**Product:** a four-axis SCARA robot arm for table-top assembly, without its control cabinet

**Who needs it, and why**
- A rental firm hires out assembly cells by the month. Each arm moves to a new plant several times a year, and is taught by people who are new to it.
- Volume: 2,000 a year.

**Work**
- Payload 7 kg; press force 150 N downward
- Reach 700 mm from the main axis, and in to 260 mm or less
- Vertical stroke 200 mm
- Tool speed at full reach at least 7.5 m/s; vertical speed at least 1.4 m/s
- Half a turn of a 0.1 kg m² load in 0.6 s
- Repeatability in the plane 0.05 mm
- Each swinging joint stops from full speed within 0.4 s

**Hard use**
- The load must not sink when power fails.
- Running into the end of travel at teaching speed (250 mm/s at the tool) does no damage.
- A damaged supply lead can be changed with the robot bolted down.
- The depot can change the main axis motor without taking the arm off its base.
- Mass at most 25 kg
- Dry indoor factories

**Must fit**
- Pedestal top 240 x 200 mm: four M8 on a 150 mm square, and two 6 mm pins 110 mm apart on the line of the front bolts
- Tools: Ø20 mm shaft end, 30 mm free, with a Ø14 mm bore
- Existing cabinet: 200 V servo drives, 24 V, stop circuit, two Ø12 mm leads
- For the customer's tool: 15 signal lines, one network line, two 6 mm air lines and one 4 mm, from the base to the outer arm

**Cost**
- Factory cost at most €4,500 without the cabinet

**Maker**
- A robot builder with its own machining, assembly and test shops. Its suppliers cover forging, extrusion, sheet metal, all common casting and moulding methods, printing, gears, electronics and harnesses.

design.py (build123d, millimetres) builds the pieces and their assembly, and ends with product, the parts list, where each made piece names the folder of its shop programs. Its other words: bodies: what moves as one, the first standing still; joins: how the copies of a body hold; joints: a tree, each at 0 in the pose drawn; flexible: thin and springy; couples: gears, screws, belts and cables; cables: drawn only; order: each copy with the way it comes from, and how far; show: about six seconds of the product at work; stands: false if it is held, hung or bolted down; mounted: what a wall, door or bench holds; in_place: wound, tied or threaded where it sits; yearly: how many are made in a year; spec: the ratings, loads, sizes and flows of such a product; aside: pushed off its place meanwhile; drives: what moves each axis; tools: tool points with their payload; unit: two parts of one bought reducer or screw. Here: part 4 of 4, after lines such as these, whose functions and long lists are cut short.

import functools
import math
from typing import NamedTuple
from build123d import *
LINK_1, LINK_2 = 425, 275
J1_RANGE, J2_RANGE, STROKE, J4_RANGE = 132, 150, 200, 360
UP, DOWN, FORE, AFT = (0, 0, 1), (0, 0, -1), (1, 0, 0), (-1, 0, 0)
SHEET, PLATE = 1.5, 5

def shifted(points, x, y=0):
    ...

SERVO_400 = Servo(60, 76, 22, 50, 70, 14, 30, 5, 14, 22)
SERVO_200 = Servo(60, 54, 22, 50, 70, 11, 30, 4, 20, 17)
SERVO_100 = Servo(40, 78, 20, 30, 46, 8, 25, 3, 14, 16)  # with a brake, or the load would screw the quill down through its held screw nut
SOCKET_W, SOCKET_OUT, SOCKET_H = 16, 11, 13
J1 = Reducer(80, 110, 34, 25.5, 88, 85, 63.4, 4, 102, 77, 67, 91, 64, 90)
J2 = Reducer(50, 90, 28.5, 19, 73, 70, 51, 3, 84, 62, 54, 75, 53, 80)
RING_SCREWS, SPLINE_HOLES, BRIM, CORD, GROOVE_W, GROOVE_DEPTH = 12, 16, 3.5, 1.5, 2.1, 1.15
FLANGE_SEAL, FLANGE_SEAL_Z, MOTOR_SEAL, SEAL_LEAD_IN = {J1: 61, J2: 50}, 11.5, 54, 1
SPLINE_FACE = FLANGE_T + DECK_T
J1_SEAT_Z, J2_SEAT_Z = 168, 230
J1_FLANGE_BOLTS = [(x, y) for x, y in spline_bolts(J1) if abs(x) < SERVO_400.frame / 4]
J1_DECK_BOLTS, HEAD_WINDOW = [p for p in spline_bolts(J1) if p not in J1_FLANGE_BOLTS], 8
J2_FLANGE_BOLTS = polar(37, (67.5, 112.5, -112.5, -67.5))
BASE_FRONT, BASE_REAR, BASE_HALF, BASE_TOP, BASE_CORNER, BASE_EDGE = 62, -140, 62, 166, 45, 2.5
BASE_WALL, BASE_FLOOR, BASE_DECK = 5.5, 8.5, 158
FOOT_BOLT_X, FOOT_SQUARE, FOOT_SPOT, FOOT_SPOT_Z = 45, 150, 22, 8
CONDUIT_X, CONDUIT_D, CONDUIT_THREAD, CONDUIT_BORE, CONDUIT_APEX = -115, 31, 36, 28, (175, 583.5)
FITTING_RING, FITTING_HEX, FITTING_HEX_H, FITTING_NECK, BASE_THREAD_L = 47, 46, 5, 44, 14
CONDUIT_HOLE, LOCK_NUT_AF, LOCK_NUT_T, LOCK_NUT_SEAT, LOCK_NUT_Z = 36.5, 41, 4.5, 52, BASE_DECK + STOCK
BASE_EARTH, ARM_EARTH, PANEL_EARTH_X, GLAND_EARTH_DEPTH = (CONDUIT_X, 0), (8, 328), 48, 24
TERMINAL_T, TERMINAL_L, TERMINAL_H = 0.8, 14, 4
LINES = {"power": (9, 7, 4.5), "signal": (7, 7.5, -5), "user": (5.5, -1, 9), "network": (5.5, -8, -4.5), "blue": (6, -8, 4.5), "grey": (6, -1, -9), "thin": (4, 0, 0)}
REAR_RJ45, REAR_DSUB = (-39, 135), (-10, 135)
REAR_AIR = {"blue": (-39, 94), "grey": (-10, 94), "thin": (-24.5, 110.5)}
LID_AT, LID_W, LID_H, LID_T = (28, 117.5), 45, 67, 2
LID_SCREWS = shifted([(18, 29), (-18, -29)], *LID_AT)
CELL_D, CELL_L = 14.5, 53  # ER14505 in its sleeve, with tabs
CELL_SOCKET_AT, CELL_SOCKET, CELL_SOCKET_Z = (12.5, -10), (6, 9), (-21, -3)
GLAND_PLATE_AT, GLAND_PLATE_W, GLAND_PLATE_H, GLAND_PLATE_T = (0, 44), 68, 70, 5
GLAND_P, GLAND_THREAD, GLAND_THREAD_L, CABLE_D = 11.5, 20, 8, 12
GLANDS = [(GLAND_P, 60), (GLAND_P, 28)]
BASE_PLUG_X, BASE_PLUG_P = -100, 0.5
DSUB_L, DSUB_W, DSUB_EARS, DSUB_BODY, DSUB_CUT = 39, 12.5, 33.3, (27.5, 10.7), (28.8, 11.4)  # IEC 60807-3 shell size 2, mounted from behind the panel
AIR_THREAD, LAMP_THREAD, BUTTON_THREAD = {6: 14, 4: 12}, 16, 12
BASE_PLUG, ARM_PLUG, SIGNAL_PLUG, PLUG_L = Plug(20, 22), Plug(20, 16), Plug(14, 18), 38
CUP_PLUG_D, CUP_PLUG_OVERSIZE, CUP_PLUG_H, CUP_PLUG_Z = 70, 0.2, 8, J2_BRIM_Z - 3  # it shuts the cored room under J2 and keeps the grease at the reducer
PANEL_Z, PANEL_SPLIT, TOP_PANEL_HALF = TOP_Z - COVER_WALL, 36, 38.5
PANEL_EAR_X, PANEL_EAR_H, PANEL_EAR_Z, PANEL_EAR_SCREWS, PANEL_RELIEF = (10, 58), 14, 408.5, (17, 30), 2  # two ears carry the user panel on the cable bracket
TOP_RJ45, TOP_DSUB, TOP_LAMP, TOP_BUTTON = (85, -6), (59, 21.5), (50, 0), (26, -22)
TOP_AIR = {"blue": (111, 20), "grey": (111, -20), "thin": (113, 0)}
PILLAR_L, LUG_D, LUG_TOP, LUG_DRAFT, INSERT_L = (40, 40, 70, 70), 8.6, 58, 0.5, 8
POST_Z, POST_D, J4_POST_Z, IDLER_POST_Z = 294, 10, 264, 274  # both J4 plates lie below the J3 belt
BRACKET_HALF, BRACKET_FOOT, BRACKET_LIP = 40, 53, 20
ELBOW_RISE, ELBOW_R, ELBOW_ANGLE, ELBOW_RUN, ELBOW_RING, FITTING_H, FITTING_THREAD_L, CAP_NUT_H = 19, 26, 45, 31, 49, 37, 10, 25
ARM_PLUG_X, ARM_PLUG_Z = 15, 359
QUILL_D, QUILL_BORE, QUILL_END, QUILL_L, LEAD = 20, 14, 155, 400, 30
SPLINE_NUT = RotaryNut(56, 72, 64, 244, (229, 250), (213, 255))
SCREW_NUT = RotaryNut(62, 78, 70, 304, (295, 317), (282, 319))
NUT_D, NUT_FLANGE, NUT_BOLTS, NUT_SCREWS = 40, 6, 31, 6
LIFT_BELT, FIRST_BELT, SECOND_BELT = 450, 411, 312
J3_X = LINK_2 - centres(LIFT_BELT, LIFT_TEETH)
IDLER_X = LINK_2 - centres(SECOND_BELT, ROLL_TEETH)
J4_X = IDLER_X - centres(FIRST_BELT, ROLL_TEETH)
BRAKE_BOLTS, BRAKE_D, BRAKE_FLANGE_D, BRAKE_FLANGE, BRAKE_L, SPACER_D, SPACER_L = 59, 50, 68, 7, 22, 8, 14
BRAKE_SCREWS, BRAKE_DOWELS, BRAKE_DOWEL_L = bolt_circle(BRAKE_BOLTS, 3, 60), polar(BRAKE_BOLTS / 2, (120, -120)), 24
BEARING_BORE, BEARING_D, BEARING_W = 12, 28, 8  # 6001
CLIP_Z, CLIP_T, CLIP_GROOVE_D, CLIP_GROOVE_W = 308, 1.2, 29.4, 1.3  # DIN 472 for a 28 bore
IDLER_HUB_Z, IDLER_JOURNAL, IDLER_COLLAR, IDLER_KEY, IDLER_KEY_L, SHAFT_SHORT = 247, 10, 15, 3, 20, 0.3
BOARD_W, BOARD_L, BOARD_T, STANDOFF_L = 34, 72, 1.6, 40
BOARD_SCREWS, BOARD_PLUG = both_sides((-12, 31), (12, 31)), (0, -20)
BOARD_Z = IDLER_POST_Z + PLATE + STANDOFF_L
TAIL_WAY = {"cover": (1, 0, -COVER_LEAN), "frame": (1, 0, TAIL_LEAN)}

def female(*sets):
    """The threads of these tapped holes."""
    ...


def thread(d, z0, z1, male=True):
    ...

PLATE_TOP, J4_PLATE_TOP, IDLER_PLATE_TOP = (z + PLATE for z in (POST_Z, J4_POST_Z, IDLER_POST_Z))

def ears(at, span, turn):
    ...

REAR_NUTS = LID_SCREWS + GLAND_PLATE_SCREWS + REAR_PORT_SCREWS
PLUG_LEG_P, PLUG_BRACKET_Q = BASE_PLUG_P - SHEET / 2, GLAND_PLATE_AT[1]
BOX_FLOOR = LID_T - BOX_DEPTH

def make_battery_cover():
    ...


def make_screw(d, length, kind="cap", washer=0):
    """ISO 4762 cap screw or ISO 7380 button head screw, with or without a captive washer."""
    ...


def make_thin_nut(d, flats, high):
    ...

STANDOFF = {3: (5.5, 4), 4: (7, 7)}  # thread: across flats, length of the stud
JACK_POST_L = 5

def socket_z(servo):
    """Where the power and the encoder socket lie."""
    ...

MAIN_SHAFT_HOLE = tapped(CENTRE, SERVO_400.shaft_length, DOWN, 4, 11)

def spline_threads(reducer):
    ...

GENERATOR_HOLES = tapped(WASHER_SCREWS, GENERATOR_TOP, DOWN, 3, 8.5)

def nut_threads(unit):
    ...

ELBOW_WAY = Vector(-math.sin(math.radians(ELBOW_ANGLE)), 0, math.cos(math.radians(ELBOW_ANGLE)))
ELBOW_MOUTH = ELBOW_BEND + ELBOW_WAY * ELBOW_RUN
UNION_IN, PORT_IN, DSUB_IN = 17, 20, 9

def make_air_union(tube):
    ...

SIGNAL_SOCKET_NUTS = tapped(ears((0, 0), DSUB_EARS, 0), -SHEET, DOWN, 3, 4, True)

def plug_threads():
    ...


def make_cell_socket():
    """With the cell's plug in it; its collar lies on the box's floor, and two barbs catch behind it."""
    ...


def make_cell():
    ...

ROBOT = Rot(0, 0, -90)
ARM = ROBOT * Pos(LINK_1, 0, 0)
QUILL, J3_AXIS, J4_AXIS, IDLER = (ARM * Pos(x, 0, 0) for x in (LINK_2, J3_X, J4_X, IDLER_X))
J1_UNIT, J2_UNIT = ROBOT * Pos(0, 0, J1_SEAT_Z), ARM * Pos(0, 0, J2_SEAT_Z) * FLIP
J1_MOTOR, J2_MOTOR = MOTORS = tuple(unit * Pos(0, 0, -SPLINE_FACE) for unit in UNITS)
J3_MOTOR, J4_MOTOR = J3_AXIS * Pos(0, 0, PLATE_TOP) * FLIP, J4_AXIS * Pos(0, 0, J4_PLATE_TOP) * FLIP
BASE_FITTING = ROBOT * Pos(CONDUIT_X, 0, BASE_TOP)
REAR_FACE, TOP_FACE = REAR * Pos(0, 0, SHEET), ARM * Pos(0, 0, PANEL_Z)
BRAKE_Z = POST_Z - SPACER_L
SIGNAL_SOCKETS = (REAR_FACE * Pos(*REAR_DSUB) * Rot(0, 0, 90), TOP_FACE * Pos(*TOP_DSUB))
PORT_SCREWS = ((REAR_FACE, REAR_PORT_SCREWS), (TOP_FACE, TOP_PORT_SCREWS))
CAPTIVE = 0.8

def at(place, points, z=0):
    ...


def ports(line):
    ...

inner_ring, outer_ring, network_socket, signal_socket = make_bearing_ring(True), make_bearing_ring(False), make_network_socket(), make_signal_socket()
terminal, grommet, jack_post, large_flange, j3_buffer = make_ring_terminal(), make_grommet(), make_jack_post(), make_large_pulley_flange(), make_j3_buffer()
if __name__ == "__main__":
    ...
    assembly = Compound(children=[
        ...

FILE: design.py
        REAR_FACE * Pos(*LID_AT, BOX_FLOOR + CELL_D / 2) * Rot(90, 0, 0) * make_cell(),  # Battery-1
        REAR_FACE * Pos(*LID_AT) * Pos(*CELL_SOCKET_AT) * make_cell_socket(),  # Battery socket-1
        REAR_FACE * Pos(*LID_AT, LID_T) * make_battery_cover(),  # Battery cover-1
        *[p * make_screw(3, 8, "button") for p in at(REAR_FACE, LID_SCREWS, 2 * LID_T)],  # Battery cover screw
        *[p * network_socket for p in (REAR_FACE * Pos(*REAR_RJ45) * Rot(0, 0, 90), TOP_FACE * Pos(*TOP_RJ45))],  # Network socket
        *[p * signal_socket for p in SIGNAL_SOCKETS],  # Signal socket
        *[p * make_screw(3, 6) for face, spots in PORT_SCREWS for p in at(face, spots, 2)],  # Socket screw
        *[s * jack_post for p in SIGNAL_SOCKETS for s in at(p, ears((0, 0), DSUB_EARS, 0))],  # Jack post
        *[p * make_air_union(6) for p in ports("blue")],  # Blue air union
        *[p * make_air_union(6) for p in ports("grey")],  # Grey air union
        *[p * make_air_union(4) for p in ports("thin")],  # Thin air union
        *[p * make_thin_nut(AIR_THREAD[6], 16, 4) for p in ports("blue") + ports("grey")],  # Union nut
        *[p * make_thin_nut(AIR_THREAD[4], 14, 4) for p in ports("thin")],  # Thin union nut
    ])


def spot(place, *point):
    return [round(v, 3) for v in (place * Pos(*point)).position]


def heading(place, way):
    return [round(b - a, 4) for a, b in zip(place.position, (place * Pos(Vector(way).normalized())).position)]


def copies(name, last, first=1):
    return [f"{name}-{k}" for k in range(first, last + 1)]


def one(*names):
    return [f"{name}-1" for name in names]


def run(body, place, d, *corners):
    """A cable's way along these corners, each rounded to a little over three diameters."""
    points = [Vector(c) for c in corners]
    ways = [(b - a).normalized() for a, b in zip(points, points[1:])]
    marks = [(points[0], ways[0])]
    for p, a, b in zip(points[1:], ways, ways[1:]):
        reach = 3.1 * d * math.tan(math.radians(a.get_angle(b)) / 2)
        marks += [(p - a * reach, a), (p + b * reach, b)]
    marks.append((points[-1], ways[-1]))
    marks = [m for m, after in zip(marks, marks[1:]) if (after[0] - m[0]).dot(m[1]) > 1] + marks[-1:]
    return [[body, spot(place, *p), heading(place, w)] for p, w in marks]


def arch(inward=0, aside=0):
    """The conduit's middle line from the base's fitting to the elbow's mouth, or a line beside it."""
    rise = CONDUIT_APEX[1] - (CONDUIT_APEX[0] - CONDUIT_X)
    mouth = Vector(LINK_1, aside, PANEL_Z) + ELBOW_MOUTH + Vector(-ELBOW_WAY.Z, 0, ELBOW_WAY.X) * inward
    return [*[["base swivel", spot(ROBOT, CONDUIT_X + inward, aside, z), list(UP)] for z in (BASE_TOP + FITTING_H, rise)],
            ["link", spot(ROBOT, CONDUIT_APEX[0], aside, CONDUIT_APEX[1] - inward), heading(ROBOT, FORE)], ["swivel", spot(ROBOT, *mouth), heading(ROBOT, -ELBOW_WAY)]]


def harness(line, finish, in_base, rise_z, fall_z, in_arm):
    """A line that leaves the base, passes through the conduit and ends in the outer arm."""
    d, inward, aside = LINES[line]
    x = CONDUIT_X + inward
    knee = (LINK_1 - inward, aside, PANEL_Z + ELBOW_RISE + (ELBOW_R - inward) * math.tan(math.radians(ELBOW_ANGLE / 2)))
    return {"d": d, "finish": finish, "through": run("base", ROBOT, d, *in_base, (x, aside, rise_z), (x, aside, BASE_TOP + 10)) + arch(inward, aside)
            + run("swivel", ROBOT, d, Vector(knee) + ELBOW_WAY * 20, knee, (knee[0], aside, PANEL_Z + 14))[1:] + run("arm", ARM, d, (-inward, aside, PANEL_Z), (-inward, aside, fall_z), *in_arm)}


def lead(body, d, finish, *corners):
    return {"d": d, "finish": finish, "through": run(body, ROBOT if body == "base" else ARM, d, *corners)}


def behind(point, depth):
    """A point that far behind the rear panel's face."""
    return BASE_REAR - SHEET + depth, -point[0], point[1]


def under(point, depth):
    return point[0], point[1], PANEL_Z - depth


def put(names, way=UP, travel=60):
    return {"put": names, "from": heading(ROBOT, way), "travel": travel}


def group(name, first, *steps):
    return {"group": name, "steps": [{"put": first}, *steps]}


def made(folder, material, finish):
    return {"folder": folder, "material": material, "finish": finish}


def bought(name, finish, material, grams, threads=None):
    return {"bought": name, "finish": finish, "material": material, "grams": grams, **({"threads": threads} if threads else {})}


def standard(name, *pieces, **more):
    return {piece: {"bought": name, **more} for piece in pieces}


def standoff_piece(d, length, grams):
    return bought(f"hexagon standoff M{d} x {length}, male and female", "nickel", "brass", grams, [thread(d, 0, -STANDOFF[d][1]), thread(d, length, length - 8, False)])


def servo_pieces(name, title, grams, threads=None):
    return {f"{name} stator": bought(title, "black paint", "steel", grams[0]), f"{name} rotor": bought(title, "steel", "steel", grams[1], threads),
            f"{name} encoder": bought(title, "dark grey plastic", "PBT-GF30", grams[2])}


def reducer_pieces(name, reducer, size, grams):
    title = f"strain wave reducer, hat type with crossed roller bearing, size {size}, {reducer.ratio}:1"
    return {f"{name} circular spline": bought(title, "steel", "steel", grams[0], female(spline_threads(reducer))), f"{name} output bearing": bought(title, "blackened steel", "steel", grams[1]),
            f"{name} flexspline": bought(title, "steel", "steel", grams[2]), f"{name} wave generator": bought(title, "steel", "steel", grams[3], female(GENERATOR_HOLES))}


def generator(k, name):
    """What turns with the shaft of the J1 or J2 motor."""
    return [f"Main motor rotor-{k}", f"Motor key-{k}", f"{name} wave generator-1", f"Generator washer-{k}", f"Generator centre screw-{k}", *copies("Generator screw", 3 * k, 3 * k - 2)]


def generator_steps(k, name, way):
    _, key_copy, wave, plate, *screws = generator(k, name)
    return [put([key_copy], FORE, 20), put([wave], way), put([plate], way), put(screws, way)]


def main_motor(k):
    return [f"Main motor {part}-{k}" for part in ("stator", "rotor", "encoder")]


def reducer_group(name, way):
    return group(f"{name} reducer", one(f"{name} circular spline", f"{name} output bearing", f"{name} flexspline"), put([f"{name} dowel-2"], way), put([f"{name} dowel-1"], -Vector(way)),
                 put(one(f"{name} brim seal"), way, 10), put(one(f"{name} spline seal"), -Vector(way), 10))


def port_steps(k, out):
    """Sockets and air unions of the rear panel (1) or the user panel (2)."""
    return [put([f"Network socket-{k}"], out), put([f"Signal socket-{k}"], -Vector(out)), put([c for n in ("Socket screw", "Jack post") for c in copies(n, 2 * k, 2 * k - 1)], out),
            put([f"{n} air union-{k}" for n in ("Blue", "Grey", "Thin")], -Vector(out)), put([f"Union nut-{k}", f"Union nut-{k + 2}", f"Thin union nut-{k}"], out)]


def drive_group(k, name, way):
    """Motor, flange, seals and wave generator of J1 (1) or J2 (2); way: where the shaft points."""
    return group(f"{name} drive", main_motor(k), put(one(f"{name} motor seal"), way), put(one(f"{name} motor flange"), way), put(copies("Main motor screw", 4 * k, 4 * k - 3), -Vector(way), 120),
                 put(one(f"{name} flange seal"), way), *generator_steps(k, name, way))


def bonding_steps(k, way, travel=60):
    return [put([f"Ring terminal-{k}"], way, travel), put([f"Bonding screw-{k}"], way, travel)]


def hinge(name, on, moves, place, z, limit=None, **more):
    return {"name": name, "type": "hinge", "on": on, "moves": moves, "at": spot(place, 0, 0, z), "axis": list(UP), **({"range": [-limit, limit]} if limit else {}), **more}


LEFT, RIGHT = (0, 1, 0), (0, -1, 0)
WHITE, SILVER, ZINC, ANODISED, FITTING_GREY = "#e9e9e7 paint", "#d6d6d8 paint", "zinc steel", "aluminium", "#c4c4c4 plastic"
CAST, BAR, FREE_CUTTING, STRIP = "aluminium A356", "aluminium 6061-T6", "free-cutting steel 11SMnPb30", "steel DC01"
QUILL_UNIT = f"ball screw spline {QUILL_D} x {LEAD}, {QUILL_L} long, with rotary screw nut and rotary spline nut"
BRAKE_UNIT, SWIVEL_UNIT = "spring-applied brake 24 V 7 W 1.3 N m for a square hub", "swivel conduit elbow 45 deg M36 x 1.5"
BASE_SWIVEL_UNIT, BASE_SWIVEL_RATIO = "straight swivel conduit fitting M36 x 1.5", 0.9
PLUG_FRONT, PLUG_BACK = BASE_PLUG_X + PLUG_L / 2, BASE_PLUG_X - PLUG_L / 2
ARM_PLUG_FRONT, ARM_PLUG_BACK = ARM_PLUG_X + PLUG_L / 2, ARM_PLUG_X - PLUG_L / 2
ARM_PLUG_TOP, SIGNAL_PLUG_TOP = (ARM_PLUG_Z + plug.high / 2 for plug in (ARM_PLUG, SIGNAL_PLUG))
J1_SOCKETS = [J1_SEAT_Z - SPLINE_FACE + z for z in socket_z(SERVO_400)]
J2_SOCKETS, J3_SOCKETS, J4_SOCKETS = ([face - z for z in socket_z(servo)] for face, servo in ((J2_SEAT_Z + SPLINE_FACE, SERVO_400), (PLATE_TOP, SERVO_200), (J4_PLATE_TOP, SERVO_100)))
SOCKET_MID, SOCKET_END, J4_SOCKET_MID = SERVO_400.frame / 2 + SOCKET_OUT / 2, SERVO_400.frame / 2 + SOCKET_OUT, SERVO_100.frame / 2 + SOCKET_OUT / 2
MOTOR_GAP_X = (J4_X + SERVO_100.frame / 2 + J3_X - SERVO_200.frame / 2) / 2
CELL_SOCKET_REAR = shifted([CELL_SOCKET_AT], *LID_AT)[0]
POWER, SIGNAL, EARTH = "#d86a1e rubber", "#2f7d46 rubber", "#b9c22a rubber"

product = {
    "name": "SCARA robot, 7 kg, 700 mm reach",
    "yearly": 2000,
    "pieces": {
        "Base": made("base", CAST, WHITE),
        "Inner link": made("inner_link", CAST, WHITE),
        "Arm frame": made("arm_frame", CAST, SILVER),
        "Arm cover": made("arm_cover", "PC-ABS", "#f2f2f0 plastic"),
        "Spline cover": made("spline_cover", "ABS", "#e2e2e2 plastic"),
        "Battery box": made("battery_box", "ABS", "#e2e2e2 plastic"),
        "Battery cover": made("battery_cover", "ABS", "#e2e2e2 plastic"),
        "Bottom plate": made("bottom_plate", STRIP, ZINC),
        "Rear panel": made("rear_panel", STRIP, WHITE),
        "Gland plate": made("gland_plate", "aluminium 5052-H32", "aluminium"),  # left bare, so that the glands are earthed through it
        "Plug bracket": made("plug_bracket", STRIP, ZINC),
        "Cable bracket": made("cable_bracket", STRIP, ZINC),
        "Bracket leg": made("bracket_leg", STRIP, ZINC),
        "User panel": made("user_panel", STRIP, ZINC),
        "J1 motor flange": made("j1_flange", BAR, ANODISED),
        "J2 motor flange": made("j2_flange", BAR, ANODISED),
        "Generator washer": made("generator_washer", FREE_CUTTING, "blackened steel"),
        "J1 buffer": made("j1_buffer", "TPU", "#bdbdb8 rubber"),
        "J2 buffer": made("j2_buffer", "TPU", "#bdbdb8 rubber"),
        "J3 buffer": made("j3_buffer", "TPU", "#bdbdb8 rubber"),
        "J1 stop post": made("j1_stop_post", FREE_CUTTING, ZINC),
        "J2 stop post": made("stop_post", FREE_CUTTING, ZINC),
        "Nut plate": made("nut_plate", BAR, ANODISED),
        "Spline nut pulley": made("spline_nut_pulley", BAR, ANODISED),
        "Screw nut pulley": made("screw_nut_pulley", BAR, ANODISED),
        "Large pulley flange": made("large_pulley_flange", BAR, ANODISED),
        "Screw nut flange": made("screw_nut_flange", BAR, ANODISED),
        "Stop collar": made("stop_collar", "stainless steel 303", "stainless steel"),
        "J4 plate": made("j4_plate", "mild steel S235", ZINC),
        "J4 motor pulley": made("j4_motor_pulley", BAR, ANODISED),
        "J4 pulley flange": made("j4_pulley_flange", BAR, ANODISED),
        "Intermediate plate": made("intermediate_plate", "mild steel S235", ZINC),
        "Bearing cartridge": made("bearing_cartridge", BAR, ANODISED),
        "Bearing sleeve": made("bearing_sleeve", FREE_CUTTING, "blackened steel"),
        "Outer sleeve": made("outer_sleeve", FREE_CUTTING, "blackened steel"),
        "Intermediate shaft": made("intermediate_shaft", "steel C45", "blackened steel"),
        "Intermediate pulley": made("intermediate_pulley", BAR, ANODISED),
        "Intermediate pinion": made("intermediate_pinion", BAR, ANODISED),
        "End washer": made("end_washer", STRIP, ZINC),
        "J3 plate": made("j3_plate", "mild steel S235", ZINC),
        "J3 motor pulley": made("j3_motor_pulley", BAR, ANODISED),
        "J3 pulley flange": made("j3_pulley_flange", BAR, ANODISED),
        "Brake hub": made("brake_hub", "steel C45", "blackened steel"),
        "Brake spacer": made("brake_spacer", FREE_CUTTING, ZINC),
        "Gyroscope board": made("gyroscope_board", "FR4", "green"),
        **servo_pieces("Main motor", "AC servo motor 200 V 400 W 1.27 N m 6000 rpm with absolute encoder and shaft seal", (850, 300, 80), female(MAIN_SHAFT_HOLE)),
        **servo_pieces("J3 motor", "AC servo motor 200 V 200 W 0.64 N m 6000 rpm with absolute encoder", (570, 180, 80)),
        **servo_pieces("J4 motor", "AC servo motor 200 V 100 W 0.32 N m 6000 rpm with absolute encoder and 24 V 6 W holding brake", (450, 110, 45)),
        **reducer_pieces("J1", J1, 25, (480, 530, 130, 170)),
        **reducer_pieces("J2", J2, 20, (310, 290, 90, 120)),
        "Quill": bought(QUILL_UNIT, "#a9a49e steel", "steel", 490),
        "Spline nut ring": bought(QUILL_UNIT, "steel", "steel", 190),
        "Spline nut": bought(QUILL_UNIT, "steel", "steel", 320, female(nut_threads(SPLINE_NUT))),
        "Screw nut ring": bought(QUILL_UNIT, "steel", "steel", 270),
        "Screw nut": bought(QUILL_UNIT, "steel", "steel", 290, female(nut_threads(SCREW_NUT))),
        "Brake": bought(BRAKE_UNIT, "blackened steel", "steel", 290),
        "Brake disc": bought(BRAKE_UNIT, "#5a4a3a plastic", "bakelite", 12),
        "J3 belt": bought(f"toothed belt {LIFT_BELT}-3GT-9", "black rubber", "rubber", 10),
        "J4 first belt": bought(f"toothed belt {FIRST_BELT}-3GT-9", "black rubber", "rubber", 9),
        "J4 second belt": bought(f"toothed belt {SECOND_BELT}-3GT-15", "black rubber", "rubber", 12),
        **{name: bought(f"parallel key DIN 6885 A {s.key} x {s.key} x {s.key_length}", "steel", "steel", grams)
           for name, s, grams in (("Motor key", SERVO_400, 2.5), ("J3 motor key", SERVO_200, 2.4), ("J4 motor key", SERVO_100, 0.9))},
        "Pulley key": bought(f"parallel key DIN 6885 B {IDLER_KEY} x {IDLER_KEY} x {IDLER_KEY_L}", "steel", "steel", 1.4),
        "Bearing circlip": {**bought(f"internal circlip DIN 472 {BEARING_D} x {CLIP_T}", "blackened steel", "spring steel", 1.8), "flexible": True},
        "Cup plug": bought(f"cup plug {CUP_PLUG_D}, pattern DIN 443", ZINC, "steel", 41),
        "Base conduit fitting": bought(BASE_SWIVEL_UNIT, FITTING_GREY, "PA6", 18, [thread(CONDUIT_THREAD, 0, -BASE_THREAD_L)]),
        "Base swivel": bought(BASE_SWIVEL_UNIT, FITTING_GREY, "PA6", 32),
        "Conduit lock nut": bought("lock nut M36 x 1.5 for a conduit fitting", "nickel", "brass", 18, [thread(CONDUIT_THREAD, 0, LOCK_NUT_T, False)]),
        "Swivel socket": bought(SWIVEL_UNIT, FITTING_GREY, "PA6", 22, [thread(CONDUIT_THREAD, 0, -FITTING_THREAD_L)]),
        "Swivel elbow": bought(SWIVEL_UNIT, FITTING_GREY, "PA6", 55),
        "Harness grommet": bought("slit strain relief grommet with seven holes, for a 28 bore", "black rubber", "rubber", 3),
        "Ring terminal": bought("crimp ring terminal M4, tinned", "nickel", "brass", 1),
        "Jack post": bought("D-sub jack post M3", "nickel", "brass", 1, [thread(3, 0, -JACK_POST_L)]),
        "Conduit nut": bought("weld nut M36 x 1.5, thin", ZINC, "steel", 24, [thread(CONDUIT_THREAD, 0, 6, False)]),
        "Cable gland": bought("cable gland M20 x 1.5", "nickel", "brass", 45, [thread(GLAND_THREAD, 0, -GLAND_THREAD_L)]),
        "Base plug": bought("keyed power plug pair 400 V 10 A, 20 poles at 4.2 mm pitch, earth first", "black plastic", "PBT-GF30", 24, female(plug_threads())),
        "Arm plug": bought("keyed power plug pair 400 V 10 A, 15 poles at 3.8 mm pitch, earth first", "black plastic", "PBT-GF30", 16, female(plug_threads())),
        "Signal plug": bought("keyed signal plug pair 50 V 2 A, 32 poles at 2 mm pitch", "#f0ede0 plastic", "PBT-GF30", 12, female(plug_threads())),
        "Network socket": bought("RJ45 panel coupler Cat 5e", "#9a9a9a plastic", "PBT-GF30", 14),
        "Signal socket": bought("D-sub socket 15 poles with riveted M3 nuts", "nickel", "steel", 10, female(SIGNAL_SOCKET_NUTS)),
        "Blue air union": bought("push-in bulkhead union 6 mm, blue", "#1f2a9c plastic", "brass", 16, [thread(AIR_THREAD[6], -SHEET, 6)]),
        "Grey air union": bought("push-in bulkhead union 6 mm, grey", "#b0b0b0 plastic", "brass", 16, [thread(AIR_THREAD[6], -SHEET, 6)]),
        "Thin air union": bought("push-in bulkhead union 4 mm, blue", "#1f2a9c plastic", "brass", 12, [thread(AIR_THREAD[4], -SHEET, 6)]),
        "Union nut": bought("panel nut M14 x 1", "nickel", "brass", 2.3, [thread(AIR_THREAD[6], 0, 4, False)]),
        "Thin union nut": bought("panel nut M12 x 1", "nickel", "brass", 1.9, [thread(AIR_THREAD[4], 0, 4, False)]),
        "Lamp": bought("indicator lamp 24 V 0.5 W, 16 mm", "#b5502a plastic", "PC", 8, [thread(LAMP_THREAD, 0, -12)]),
        "Lamp nut": bought("panel nut M16 x 1", "nickel", "brass", 2.8, [thread(LAMP_THREAD, 0, 3, False)]),
        "Brake button": bought("push button switch 24 V 1 A, 12 mm", "stainless steel", "stainless steel", 9, [thread(BUTTON_THREAD, 0, -11)]),
        "Button nut": bought("panel nut M12 x 1, low", "nickel", "brass", 1.4, [thread(BUTTON_THREAD, 0, 3, False)]),
        "Battery": bought("primary cell ER14505 3.6 V 2.6 Ah with lead, fuse and plug", "#6b3fa0 plastic", "steel", 19),
        "Battery socket": bought("keyed 2-pole socket for a panel, snap-in, with its plug", "#f0ede0 plastic", "PA6", 1),
        "Board standoff": standoff_piece(3, STANDOFF_L, 8),
        "Front pillar": standoff_piece(4, PILLAR_L[0], 14),
        "Rear pillar": standoff_piece(4, PILLAR_L[2], 25),
        "Plate screw": bought("socket cap screw M4 x 12 with captive washer", ZINC, "steel", 2.5, [thread(4, 0, CAPTIVE - 12)]),
        "Panel screw": bought("button head screw M4 x 10 with captive toothed washer", ZINC, "steel", 1.8, [thread(4, 0, CAPTIVE - 10)]),  # they bond the panel to the base
        **{name: bought("button head screw M4 x 8 with captive toothed washer", ZINC, "steel", 1.6, [thread(4, 0, CAPTIVE - 8)]) for name in ("Bonding screw", "Ear screw")},
        **standard("BEARING 6001", "Bearing inner ring", "Bearing outer ring"),
        **{f"{name} {place} seal": {"bought": f"ORING {bore}x{CORD}"} for name, r in (("J1", J1), ("J2", J2))
           for place, bore in (("flange", FLANGE_SEAL[r]), ("motor", MOTOR_SEAL), ("spline", r.spline_seal), ("brim", r.brim_seal))},
        **standard("ISO2338 4x10", "J1 dowel"),
        **standard("ISO2338 3x10", "J2 dowel", "Nut plate dowel"),
        **standard(f"ISO2338 4x{BRAKE_DOWEL_L}", "Brake dowel"),
        **standard("ISO4762 M3x6", "Board screw", "Socket screw"),
        **standard("ISO4762 M3x8", "Plug screw"),
        **standard("ISO4762 M3x10", "Generator screw"),
        **standard("ISO4762 M3x14", "J2 spline screw", "J2 flange screw"),
        **standard("ISO4762 M3x25", "J2 ring screw"),
        **standard("ISO4762 M4x8", "Cartridge screw"),
        **standard("ISO4762 M4x10", "J4 motor screw", "Bracket screw"),
        **standard("ISO4762 M4x12", "Main motor screw", "Generator centre screw", "Nut pulley screw", "J3 motor screw"),
        **standard("ISO4762 M4x16", "Nut ring screw", "J1 spline screw"),
        **standard("ISO4762 M4x20", "Nut plate screw", "Tension screw", "Cover screw"),
        **standard("ISO4762 M4x25", "J1 flange screw", "Brake screw", "Collar screw"),
        **standard("ISO4762 M4x35", "J1 ring screw"),
        **standard("ISO4762 M5x16", "J1 buffer screw"),
        **standard("ISO4762 M6x40", "J2 stop screw"),
        **standard("ISO4762 M8x12", "J1 stop screw", finish=ZINC),
        **standard("ISO7380 M3x6", "Bottom plate screw"),
        **standard("ISO7380 M3x8", "Spline cover screw", "Battery cover screw"),
        **standard("ISO7380 M3x10", "Gland plate screw"),
        **standard("ISO7380 M4x8", "Top screw", "Earth screw", finish=ZINC),
        **standard("ISO7380 M4x10", "Shaft end screw", "Tail screw"),
        **standard("ISO4026 M3x4", "J4 set screw"),
        **standard("ISO4026 M3x10", "J3 pulley set screw"),
        **standard("ISO4026 M4x5", "J3 set screw"),
        **standard("CLINCH M3", "Rear clinch nut", "Bracket clinch nut", "Socket clinch nut"),
        **standard("CLINCH M4", "Top clinch nut", "Bonding nut", "Ear clinch nut"),
        **standard("INSERT M4x8", "Cover insert"),
    },
    "bodies": {
        "base": one("Base"),
        "base swivel": one("Base swivel"),
        "J1 rotor": generator(1, "J1"),
        "link": [*one("Inner link", "J1 output bearing", "J1 flexspline", "J1 brim seal", "J1 stop post", "J1 buffer screw", "J1 buffer", "J2 output bearing", "J2 flexspline", "J2 brim seal", "Cup plug"),
                 "J1 dowel-2", "J2 dowel-2", *copies("J1 ring screw", RING_SCREWS), *copies("J2 ring screw", RING_SCREWS)],
        "J2 rotor": generator(2, "J2"),
        "arm": [*one("Arm frame", "J2 motor flange", "J2 flange seal", "J2 motor seal", "J2 circular spline", "J2 spline seal", "J2 dowel", "J2 stop post", "J2 buffer", "J2 stop screw", "Earth screw", "Spline nut ring", "Screw nut ring",
                     "Nut plate", "J4 plate", "J4 motor stator", "J4 motor encoder", "Intermediate plate", "Bearing cartridge", "Outer sleeve", "Bearing circlip", "J4 first belt", "J4 second belt", "J3 plate",
                     "J3 motor stator", "J3 motor encoder", "Brake", "J3 belt", "Tension screw", "Gyroscope board", "Cable bracket", "Bracket leg", "Conduit nut", "Swivel socket", "Brake button", "Button nut",
                     "User panel", "Lamp", "Lamp nut", "Arm plug", "Signal plug", "Arm cover", "Tail screw", "Spline cover"),
                *[f"{n}-2" for n in ("Main motor stator", "Main motor encoder", "Network socket", "Signal socket", "Blue air union", "Grey air union", "Thin air union", "Union nut", "Thin union nut")],
                "Union nut-4", "Harness grommet-2", *copies("Ring terminal", 3, 2), *copies("Bonding screw", 3, 2), *copies("Main motor screw", 8, 5), *copies("Socket screw", 4, 3), *copies("Jack post", 4, 3),
                *[c for n, count in (("J2 spline screw", SPLINE_HOLES), ("J2 flange screw", len(J2_FLANGE_BOLTS)), ("Nut ring screw", 2 * NUT_SCREWS), ("Nut plate screw", 5), ("J4 motor screw", 2), ("Bearing outer ring", 2), ("Cartridge screw", 4),
                                     ("Socket clinch nut", 2), ("Bonding nut", 2), ("Ear clinch nut", 4), ("Ear screw", 4), ("Nut plate dowel", 2), ("Brake dowel", 2),
                                     ("J3 motor screw", 4), ("Brake spacer", 3), ("Brake screw", 3), ("Plate screw", 12), ("Board standoff", 4), ("Board screw", 4), ("Bracket screw", 4),
                                     ("Plug screw", 4), ("Top clinch nut", 5), ("Cover insert", 4), ("Front pillar", 2), ("Rear pillar", 2), ("Cover screw", 4), ("Top screw", 5), ("Spline cover screw", 3)) for c in copies(n, count)]],
        "swivel": one("Swivel elbow"),
        "J4 rotor": [*one("J4 motor rotor", "J4 motor key", "J4 motor pulley"), *copies("J4 set screw", 2), *copies("J4 pulley flange", 2)],
        "intermediate shaft": [*one("Intermediate shaft", "Intermediate pulley", "Intermediate pinion", "Pulley key", "Bearing sleeve"), "Large pulley flange-2",
                               *copies("J4 pulley flange", 4, 3), *copies("Bearing inner ring", 2), *copies("End washer", 2), *copies("Shaft end screw", 2)],
        "spline nut": [*one("Spline nut", "Spline nut pulley", "Large pulley flange", "J3 buffer"), *copies("Nut pulley screw", NUT_SCREWS)],
        "J3 rotor": [*one("J3 motor rotor", "J3 motor key", "J3 motor pulley", "Brake hub", "Brake disc"), *copies("J3 pulley flange", 2), *copies("J3 pulley set screw", 2), *copies("J3 set screw", 2)],

        "screw nut": [*one("Screw nut", "Screw nut pulley", "Screw nut flange"), "J3 buffer-2", *copies("Nut pulley screw", 2 * NUT_SCREWS, NUT_SCREWS + 1)],
        "quill": [*one("Quill"), *copies("Stop collar", 2), *copies("Collar screw", 2)],
    },
    "joins": [
        ["J1 dowel-1", "J1 circular spline-1", "press"], ["J1 dowel-2", "J1 output bearing-1", "press"], ["J2 dowel-1", "J2 circular spline-1", "press"], ["J2 dowel-2", "J2 output bearing-1", "press"],
        ["J1 buffer-1", "J1 stop post-1", "press"], ["J2 buffer-1", "J2 stop post-1", "press"], *[[c, "Cable bracket-1", "weld"] for c in one("Conduit nut", "Bracket leg")],
        *[[f"Motor key-{k}", f"Main motor rotor-{k}", "glue"] for k in (1, 2)],
        *[[f"J4 pulley flange-{k}", "J4 motor pulley-1" if k < 3 else "Intermediate pinion-1", "press"] for k in (1, 2, 3, 4)],
        *[[c, "J3 motor pulley-1", "press"] for c in copies("J3 pulley flange", 2)],
        ["Large pulley flange-1", "Spline nut pulley-1", "press"], ["Large pulley flange-2", "Intermediate pulley-1", "press"], ["Screw nut flange-1", "Screw nut pulley-1", "press"],
        ["J3 buffer-1", "Spline nut-1", "press"], ["J3 buffer-2", "Screw nut-1", "press"], ["Cup plug-1", "Inner link-1", "press"],
        *[[c, "Arm frame-1", "press"] for c in copies("Nut plate dowel", 2)], *[[c, "Brake-1", "press"] for c in copies("Brake dowel", 2)],
        ["Bearing circlip-1", "Bearing cartridge-1", "snap"], ["Battery socket-1", "Battery box-1", "snap"],
        *[[c, "Intermediate shaft-1", "press"] for c in copies("Bearing inner ring", 2)],
        *[[c, "Quill-1", "clamp"] for c in copies("Stop collar", 2)],
        *[[f"Top clinch nut-{k}", "Cable bracket-1" if k < 3 else "User panel-1", "press"] for k in range(1, 6)],
        *[[c, "Rear panel-1", "press"] for c in copies("Rear clinch nut", len(REAR_NUTS))],
        *[[c, "Plug bracket-1", "press"] for c in copies("Bracket clinch nut", 3)],
        *[[c, "User panel-1", "press"] for c in [*copies("Socket clinch nut", 2), *copies("Ear clinch nut", 4), "Bonding nut-2"]],
        ["Bonding nut-1", "Cable bracket-1", "press"], ["Bonding nut-3", "Plug bracket-1", "press"],
        ["Harness grommet-1", "Base conduit fitting-1", "press"], ["Harness grommet-2", "Swivel socket-1", "press"],
        *[[c, "Arm cover-1", "press"] for c in copies("Cover insert", 4)],  # knurled, and melted in
    ],
    "joints": [
        hinge("J1", "base", "link", J1_UNIT, J1.height / 2, J1_RANGE),
        hinge("J2", "link", "arm", J2_UNIT, J2.height / 2, J2_RANGE),
        hinge("J4", "arm", "spline nut", QUILL, SPLINE_NUT.face, J4_RANGE),
        {"name": "J3", "type": "slide", "on": "spline nut", "moves": "quill", "at": spot(QUILL, 0, 0, SPLINE_NUT.face), "axis": list(UP), "range": [-STROKE, 0]},
        hinge("J1 rotor", "base", "J1 rotor", J1_MOTOR, 0),
        hinge("J2 rotor", "arm", "J2 rotor", J2_MOTOR, 0),
        hinge("screw nut", "arm", "screw nut", QUILL, SCREW_NUT.face),
        hinge("J3 rotor", "arm", "J3 rotor", J3_MOTOR, 0),
        hinge("intermediate shaft", "arm", "intermediate shaft", IDLER, POST_Z),
        hinge("J4 rotor", "arm", "J4 rotor", J4_MOTOR, 0),
        hinge("swivel", "arm", "swivel", TOP_FACE, 8, J2_RANGE),
        hinge("base swivel", "base", "base swivel", BASE_FITTING, 6, round(J1_RANGE * BASE_SWIVEL_RATIO, 1)),
    ],
    "couples": [
        {"follows": "J1 rotor", "drive": "J1", "ratio": -J1.ratio, "between": one("J1 wave generator", "J1 flexspline"), "unit": True},
        {"follows": "J2 rotor", "drive": "J2", "ratio": J2.ratio, "between": one("J2 wave generator", "J2 flexspline"), "unit": True},
        {"follows": "screw nut", "drive": "J3", "ratio": -360 / LEAD, "between": one("Screw nut", "Quill"), "unit": True},  # it also turns one to one with J4
        {"follows": "J3 rotor", "drive": "screw nut", "between": one("J3 motor pulley", "Screw nut pulley"), "belt": "J3 belt-1"},
        {"follows": "intermediate shaft", "drive": "J4", "between": one("Intermediate pinion", "Spline nut pulley"), "belt": "J4 second belt-1"},
        {"follows": "J4 rotor", "drive": "intermediate shaft", "between": one("J4 motor pulley", "Intermediate pulley"), "belt": "J4 first belt-1"},
        {"follows": "swivel", "drive": "J2", "ratio": -1, "cable": True},  # the conduit keeps the elbow aimed at the base's fitting, within 16 degrees of the link
        {"follows": "base swivel", "drive": "J1", "ratio": BASE_SWIVEL_RATIO, "cable": True},  # it follows the arch, which turns 118 degrees when J1 turns 132
    ],
    "drives": [
        {"joint": "J1", "by": main_motor(1)[:2], "rated": 76, "peak": 178, "speed": 420},
        {"joint": "J2", "by": main_motor(2)[:2], "rated": 33, "peak": 73, "speed": 720},
        {"joint": "J3", "by": one("J3 motor stator", "J3 motor rotor"), "rated": 170, "peak": 500, "speed": 1600, "brake": True, "with": "J4"},
        {"joint": "J4", "by": one("J4 motor stator", "J4 motor rotor"), "rated": 3.7, "peak": 11, "speed": 2000, "brake": True},
    ],
    "tools": [{"on": "Quill-1", "at": spot(QUILL, 0, 0, QUILL_END), "payload_kg": 7}],
    # Supply, all from the controller's cabinet, which fuses it:
    #   200 V three-phase from four servo drives, 0.5 mm2: J1 and J2 2.8 A (10 A peak), J3 1.5 A (5.8 A), J4 1.3 A (4.7 A), with earth;
    #   24 V 1 A for the J3 and J4 brakes and the lamp; 5 V 1 A for four encoders and the gyroscope board; 3.6 V from the cell keeps the encoders' turns.
    # Its two-channel stop circuit makes a category 1 stop: the drives brake at peak torque (J1 within 0.3 s), then lose their torque, and both brakes drop.
    #   Without power, and while the brake button is pressed, each drive shorts its motor through a dynamic brake. The controller slows each axis ahead of its limit; the buffers take what is left.
    # Power cable (17 cores) -> base plug -> J1 motor, the bonding screws of base and gland plate, and power trunk (14 ETFE cores of 1.4 across, screened)
    #   -> arm plug -> J2 and J3 motors, J4 motor with its brake, J3 brake, the bonding screws of cable bracket and user panel.
    # Signal cable -> signal plug in the base -> J1 encoder, battery socket and signal trunk -> signal plug in the arm -> J2, J3 and J4 encoders and gyroscope (an RS-485 pair each), lamp (output), brake button (input).
    # User lines from rear panel to user panel: 15 signal cores, Cat 5e, and three air tubes for 0.59 MPa.
    # The conduit swivels at both ends and isn't wrung. Its lines lie loose between two grommets, and are robot cable and tube rated for 360 degrees of twist a metre.
    #   J1 and J2 together twist them by 254 degrees at most, over 0.9 m; this is drawn in the two swivels alone
    # The leads to the rear panel and to the base plugs are 150 longer than drawn, so that panel or gland plate can be drawn out and unplugged
    "cables": [
        {"d": CONDUIT_D, "finish": "#2b2b2b rubber", "through": arch()},
        *[lead("base", CABLE_D, "black rubber", behind(g, -GLAND_PLATE_T - 24), (PLUG_BACK, -g[0], g[1])) for g in GLANDS],
        harness("power", POWER, [(PLUG_FRONT, -6, 55), (-52, -6, 55), (-56, 18, 104)], 139, 406, [(0, 27, 381), (0, 27, ARM_PLUG_TOP)]),
        harness("signal", SIGNAL, [(PLUG_FRONT, -14, 26), (-57, -14, 26), (-59, -28, 102)], 143, 404, [(0, -27, 379), (0, -27, SIGNAL_PLUG_TOP)]),
        harness("user", "grey rubber", [behind((REAR_DSUB[0] + 1, REAR_DSUB[1] - 9), DSUB_IN)], REAR_DSUB[1] - 9, 389, [(*TOP_DSUB, 389), under(TOP_DSUB, DSUB_IN)]),
        harness("network", "#3b6fb5 rubber", [behind(REAR_RJ45, PORT_IN), behind(REAR_RJ45, 62), (-80, 22, 88)], 88, 382, [(*TOP_RJ45, 382), under(TOP_RJ45, PORT_IN)]),
        harness("blue", "#1f2a9c plastic", [behind(REAR_AIR["blue"], UNION_IN), behind(REAR_AIR["blue"], 52), (-116, 34, 134)], 146, 381, [(*TOP_AIR["blue"], 381), under(TOP_AIR["blue"], UNION_IN)]),
        harness("grey", "#b0b0b0 plastic", [behind(REAR_AIR["grey"], UNION_IN), behind(REAR_AIR["grey"], 42)], 143, 384, [(*TOP_AIR["grey"], 384), under(TOP_AIR["grey"], UNION_IN)]),
        harness("thin", "#1f2a9c plastic", [behind(REAR_AIR["thin"], UNION_IN), behind(REAR_AIR["thin"], 31)], 130, 379, [(*TOP_AIR["thin"], 379), under(TOP_AIR["thin"], UNION_IN)]),
        lead("base", 5, POWER, (PLUG_FRONT, -16, 66), (-72, -16, 66), (-50, -5, J1_SOCKETS[0]), (-SOCKET_END, -5, J1_SOCKETS[0])),
        lead("base", 4, SIGNAL, (PLUG_FRONT, -5, 32), (-71, -5, 32), (-49, 0, J1_SOCKETS[1]), (-SOCKET_END, 0, J1_SOCKETS[1])),
        lead("base", 2, "red rubber", behind(CELL_SOCKET_REAR, -CELL_SOCKET_Z[0]), behind(CELL_SOCKET_REAR, 30), (BASE_PLUG_X, -42, 82), (BASE_PLUG_X, -42, 28), (BASE_PLUG_X, -BASE_PLUG_P - SIGNAL_PLUG.wide - 1.5, 28)),
        lead("base", 1.5, "red rubber", *[behind((LID_AT[0] + p, LID_AT[1] + q), depth) for p, q, depth in ((CELL_D / 2 - 1, 15, 1), (CELL_SOCKET_AT[0], 12, -0.5), (CELL_SOCKET_AT[0], -3, -0.5), (*CELL_SOCKET_AT, -CELL_SOCKET_Z[1]))]),
        lead("base", 2.5, EARTH, *[(BASE_REAR - SHEET + depth, -BASE_PLUG_P + SHEET + TERMINAL_H / 2, PLUG_BRACKET_Q) for depth in (GLAND_EARTH_DEPTH + TERMINAL_L, 68)], (-72, 2, 66), (PLUG_FRONT, -3, 66)),
        lead("base", 2.5, EARTH, *[(BASE_EARTH[0], y, z) for y, z in ((-GLAND_P, GLANDS[0][1] + BASE_PLUG.high / 2), (-GLAND_P, 81), (24, 81), (24, BASE_FLOOR + TERMINAL_H / 2), (TERMINAL_L, BASE_FLOOR + TERMINAL_H / 2))]),
        *[lead("arm", 4, finish, (ARM_PLUG_BACK, s * 28, ARM_PLUG_Z + 1), (-SOCKET_MID, s * 24, ARM_PLUG_Z + 1), (-SOCKET_MID, s * 24, z), (-SOCKET_MID, s * SOCKET_W / 2, z)) for s, finish, z in zip((1, -1), (POWER, SIGNAL), J2_SOCKETS)],
        lead("arm", 4, POWER, (ARM_PLUG_FRONT, 31, 364), (MOTOR_GAP_X, 31, 364), (MOTOR_GAP_X, -SOCKET_MID, J3_SOCKETS[0]), (J3_X - SOCKET_W / 2, -SOCKET_MID, J3_SOCKETS[0])),
        lead("arm", 4, SIGNAL, (ARM_PLUG_FRONT, -SOCKET_MID, J3_SOCKETS[1]), (J3_X - SOCKET_W / 2, -SOCKET_MID, J3_SOCKETS[1])),
        lead("arm", 4, POWER, (ARM_PLUG_FRONT, 26, 352), (MOTOR_GAP_X, 26, 352), (MOTOR_GAP_X, -J4_SOCKET_MID, J4_SOCKETS[0]), (J4_X + SOCKET_W / 2, -J4_SOCKET_MID, J4_SOCKETS[0])),
        lead("arm", 4, SIGNAL, (ARM_PLUG_FRONT, -27, J4_SOCKETS[1]), (J4_X - SOCKET_W / 2, -27, J4_SOCKETS[1])),
        lead("arm", 3, POWER, (ARM_PLUG_FRONT, 35, 358), (60, 35, 358), (J3_X, 56, 335), (J3_X, 56, BRAKE_Z - 15), (J3_X, BRAKE_D / 2 + 6, BRAKE_Z - 15)),
        lead("arm", 4, SIGNAL, (ARM_PLUG_FRONT, -36.5, 355), (48, -36.5, 355), (80, -47, 353), (150, -47, 353), (IDLER_X, BOARD_PLUG[1], 353), (IDLER_X, BOARD_PLUG[1], BOARD_Z + BOARD_T)),
        lead("arm", 2.5, "grey rubber", (12, -28, SIGNAL_PLUG_TOP), (12, -28, 388), (*TOP_LAMP, 393), under(TOP_LAMP, PORT_IN)),
        lead("arm", 2.5, "grey rubber", (28, -31, SIGNAL_PLUG_TOP), (28, -31, 378), (*TOP_BUTTON, 391), under(TOP_BUTTON, PORT_IN)),
        lead("arm", 2.5, EARTH, (ARM_PLUG_BACK, 35, 353), (-16, 35, 353), *[(x, BRACKET_HALF + TERMINAL_H / 2, ARM_EARTH[1]) for x in (-16, ARM_EARTH[0] - TERMINAL_L)]),
        lead("arm", 2.5, EARTH, (ARM_PLUG_FRONT, 36, 367), (PANEL_EARTH_X, 36, 367), *[(PANEL_EARTH_X, TOP_PANEL_HALF + TERMINAL_H / 2, z) for z in (385, PANEL_EAR_Z - TERMINAL_L)]),
    ],
    "order": [  # screws of reducers, motors, pulleys and nuts go in with threadlocker
        {"put": one("Base")},
        put(copies("J1 stop screw", 2)),
        reducer_group("J1", UP),
        group("J1 stop", one("J1 stop post"), put(one("J1 buffer"))),
        group("link", one("Inner link"), put(["@J1 reducer"], DOWN), put(copies("J1 ring screw", RING_SCREWS), DOWN), put(["@J1 stop"], DOWN), put(one("J1 buffer screw"), DOWN)),
        put(["@link"]),  # a fixture carries its far end until the next screws are in
        put(copies("J1 spline screw", len(J1_DECK_BOLTS)), DOWN, 200),
        drive_group(1, "J1", UP),
        {"put": ["@J1 drive"], "path": [[0, 0, -35], spot(ROBOT, -200, 0, 0)]},  # through the base's rear opening
        put(copies("J1 flange screw", len(J1_FLANGE_BOLTS)), DOWN, 200),
        put(one("Bottom plate"), DOWN),
        put(copies("Bottom plate screw", 4), DOWN),
        put(one("Cup plug")),
        reducer_group("J2", DOWN),
        put(["@J2 reducer"]),
        put(copies("J2 ring screw", RING_SCREWS)),
        group("J2 stop", one("J2 stop post"), put(one("J2 buffer"))),
        group("frame", one("Arm frame"), put(copies("Nut plate dowel", 2)), put(["@J2 stop"], DOWN), put(one("J2 stop screw"), DOWN), put(one("Earth screw"), -Vector(TAIL_WAY["frame"]))),
        put(["@frame"]),
        put(copies("J2 spline screw", SPLINE_HOLES), UP, 100),
        drive_group(2, "J2", DOWN),
        put(["@J2 drive"], UP, 120),
        put(copies("J2 flange screw", len(J2_FLANGE_BOLTS)), UP, 120),
        group("spline nut", one("Spline nut ring", "Spline nut"), put(["J3 buffer-1"], DOWN)),
        put(["@spline nut"], UP, 120),
        put(copies("Nut ring screw", NUT_SCREWS), UP, 100),
        group("spline pulley", one("Spline nut pulley"), put(["Large pulley flange-1"], DOWN)),
        put(["@spline pulley"]),
        put(copies("Nut pulley screw", NUT_SCREWS)),
        group("J4 pulley", one("J4 motor pulley"), put(["J4 pulley flange-1"], DOWN), put(["J4 pulley flange-2"])),
        group("J4 drive", one("J4 plate"), put(one("J4 motor stator", "J4 motor rotor", "J4 motor encoder")), put(copies("J4 motor screw", 2), UP, 100), put(one("J4 motor key"), FORE, 20),
              put(["@J4 pulley"], DOWN), put(["J4 set screw-1"], RIGHT, 40), put(["J4 set screw-2"], AFT, 40)),
        put(["@J4 drive"], UP, 120),
        group("pinion", one("Intermediate pinion"), put(["J4 pulley flange-3"], DOWN), put(["J4 pulley flange-4"])),
        group("intermediate pulley", one("Intermediate pulley"), put(["Large pulley flange-2"], DOWN)),
        group("intermediate unit", one("Intermediate plate"), put(one("Bearing cartridge")), put(copies("Cartridge screw", 4)), put(["Bearing outer ring-1", "Bearing inner ring-1"]),
              put(one("Bearing sleeve", "Outer sleeve")), put(["Bearing outer ring-2", "Bearing inner ring-2"]), put(one("Bearing circlip")), put(one("Intermediate shaft"), DOWN), put(["End washer-2"]),
              put(["Shaft end screw-2"]), put(one("Pulley key"), FORE, 20), put(["@pinion"], DOWN), put(["@intermediate pulley"], DOWN), put(["End washer-1"], DOWN), put(["Shaft end screw-1"], DOWN)),
        put(["@intermediate unit"], UP, 100),
        {"put": one("J4 first belt", "J4 second belt"), "in_place": "wound"},  # endless: they hang on the unit as it goes in, and slip over their other pulleys while both plates are loose
        put(copies("Plate screw", 8, 5)),  # while a force gauge pulls the plate aft with 200 N, for the second belt
        put(copies("Plate screw", 4), UP, 100),  # then likewise with 80 N, for the first
        group("J3 pulley", one("J3 motor pulley"), put(["J3 pulley flange-1"], DOWN), put(["J3 pulley flange-2"])),
        group("brake", one("Brake", "Brake disc"), put(copies("Brake dowel", 2))),
        group("J3 drive", one("J3 plate"), put(one("J3 motor stator", "J3 motor rotor", "J3 motor encoder")), put(one("J3 motor key"), FORE, 20), put(["@J3 pulley"], DOWN),
              put(["J3 pulley set screw-1"], RIGHT), put(["J3 pulley set screw-2"], AFT),
              put(one("Brake hub"), DOWN), put(["J3 set screw-1"], RIGHT), put(["J3 set screw-2"], AFT), put(copies("J3 motor screw", 4), UP, 100),
              {"put": one("J3 belt"), "in_place": "wound"},  # endless: hung slack on its pulley before the brake traps it
              put(copies("Brake spacer", 3), DOWN), put(["@brake"], DOWN), put(copies("Brake screw", 3), DOWN)),
        put(["@J3 drive"], UP, 120),  # its belt drops over the bearing cartridge, and stays slack until the screw nut's pulley is in it
        put(one("Nut plate")),
        group("screw pulley", one("Screw nut pulley"), put(one("Screw nut flange"), DOWN)),
        group("quill unit", one("Quill", "Screw nut", "Screw nut ring"), put(["J3 buffer-2"], UP, 260), put(["@screw pulley"], DOWN, 160), put(copies("Nut pulley screw", 2 * NUT_SCREWS, NUT_SCREWS + 1), DOWN, 160)),
        put(["@quill unit"], UP, 200),
        put(copies("Nut ring screw", 2 * NUT_SCREWS, NUT_SCREWS + 1) + copies("Nut plate screw", 5)),
        put(one("Tension screw"), AFT),
        put(copies("Plate screw", 12, 9), UP, 100),
        put(copies("Board standoff", 4)),
        put(one("Gyroscope board")),
        put(copies("Board screw", 4)),
        group("user panel", one("User panel"), put(copies("Top clinch nut", 5, 3) + copies("Socket clinch nut", 2), DOWN), put([*copies("Ear clinch nut", 2), "Bonding nut-2"], RIGHT, 20),
              put(copies("Ear clinch nut", 4, 3), LEFT, 20), *port_steps(2, UP), put(one("Lamp")), put(one("Lamp nut"), DOWN), *bonding_steps(3, LEFT)),
        group("bracket", one("Cable bracket"), put(one("Bracket leg"), RIGHT), put(one("Conduit nut") + copies("Top clinch nut", 2), DOWN, 20), put(one("Brake button")), put(one("Button nut"), DOWN, 25),
              put(one("Bonding nut"), RIGHT, 20), put(one("Arm plug", "Signal plug"), FORE), put(copies("Plug screw", 2), LEFT), put(copies("Plug screw", 4, 3), RIGHT), *bonding_steps(2, LEFT),
              put(["@user panel"], FORE), put(copies("Ear screw", 2), LEFT), put(copies("Ear screw", 4, 3), RIGHT)),
        put(["@bracket"], UP, 150),
        put(copies("Bracket screw", 4), UP, 150),
        # The harness comes whole: its lines were drawn through conduit and fittings before their contacts went into the plugs. They lie loose while the socket is screwed in.
        put(one("Swivel socket", "Swivel elbow")),
        put(["Harness grommet-2"], DOWN, 20),  # the arm is now wired, and its belts can be checked, with no line fixed to the cover
        group("cover", one("Arm cover"), put(copies("Cover insert", 4), DOWN), put(copies("Front pillar", 2) + copies("Rear pillar", 2), DOWN, 90)),
        {**put(["@cover"], UP, 300), "aside": {"Swivel elbow-1": spot(ROBOT, 20, 0, 0)}},  # threaded over the conduit's free end, with the elbow swung forward into the window
        put(copies("Cover screw", 4), DOWN, 70),
        put(copies("Top screw", 5)),
        put(one("Tail screw"), -Vector(TAIL_WAY["cover"])),
        put(one("Spline cover"), DOWN, 90),
        put(copies("Spline cover screw", 3), DOWN),
        put(["Stop collar-1"], DOWN),
        put(["Stop collar-2"]),
        put(["Collar screw-1"], AFT),
        put(["Collar screw-2"], RIGHT),
        *bonding_steps(1, UP, 200),
        put(one("Base conduit fitting", "Base swivel")),  # the plugs go ahead through deck and lock nut, one by one; the fitting drops in without turning
        put(one("Conduit lock nut"), DOWN, 30),
        put(["Harness grommet-1"], DOWN, 30),
        group("rear panel", one("Rear panel"), put(copies("Rear clinch nut", len(REAR_NUTS)), FORE), *port_steps(1, AFT)),
        put(["@rear panel"], AFT, 90),
        put(copies("Panel screw", 4), AFT),
        group("plug bracket", one("Plug bracket"), put(copies("Bracket clinch nut", 3), FORE), put(["Bonding nut-3"], RIGHT), put(["Base plug-1", "Signal plug-2"], RIGHT), put(copies("Plug screw", 8, 5), LEFT), *bonding_steps(4, LEFT)),
        group("cable set", one("Gland plate"), put(["@plug bracket"], FORE), put(copies("Gland plate screw", 5, 3), AFT), put(copies("Cable gland", 2), AFT)),
        put(["@cable set"], AFT, 90),  # plugged in outside, then pushed through the panel's window
        put(copies("Gland plate screw", 2), AFT),
        group("battery box", one("Battery box"), put(one("Battery socket"), AFT)),
        put(["@battery box"], AFT),
        put(one("Battery"), AFT),
        put(one("Battery cover"), AFT),
        put(copies("Battery cover screw", 2), AFT),
    ],
    "show": [
        {"move": {"J1": -45, "J2": -60, "J4": 90}, "seconds": 1.1},
        {"move": {"J3": -145}, "seconds": 0.6},
        {"move": {"J3": 0}, "seconds": 0.6},
        {"move": {"J1": 50, "J2": 85, "J4": -180}, "seconds": 1.5},
        {"move": {"J3": -145}, "seconds": 0.6},
        {"move": {"J3": 0}, "seconds": 0.6},
        {"move": {"J1": 0, "J2": 0, "J4": 0}, "seconds": 1.1},
    ],
    "stands": False,
    "mounted": one("Base"),
    "spec": {"grams": 19000, "mates": [["Base-1", f"holes {FOOT_SQUARE}"]], "loads": [{"on": "Quill-1", "newtons": 150, "way": list(UP), "at": spot(QUILL, 0, 0, QUILL_END)}]},
}
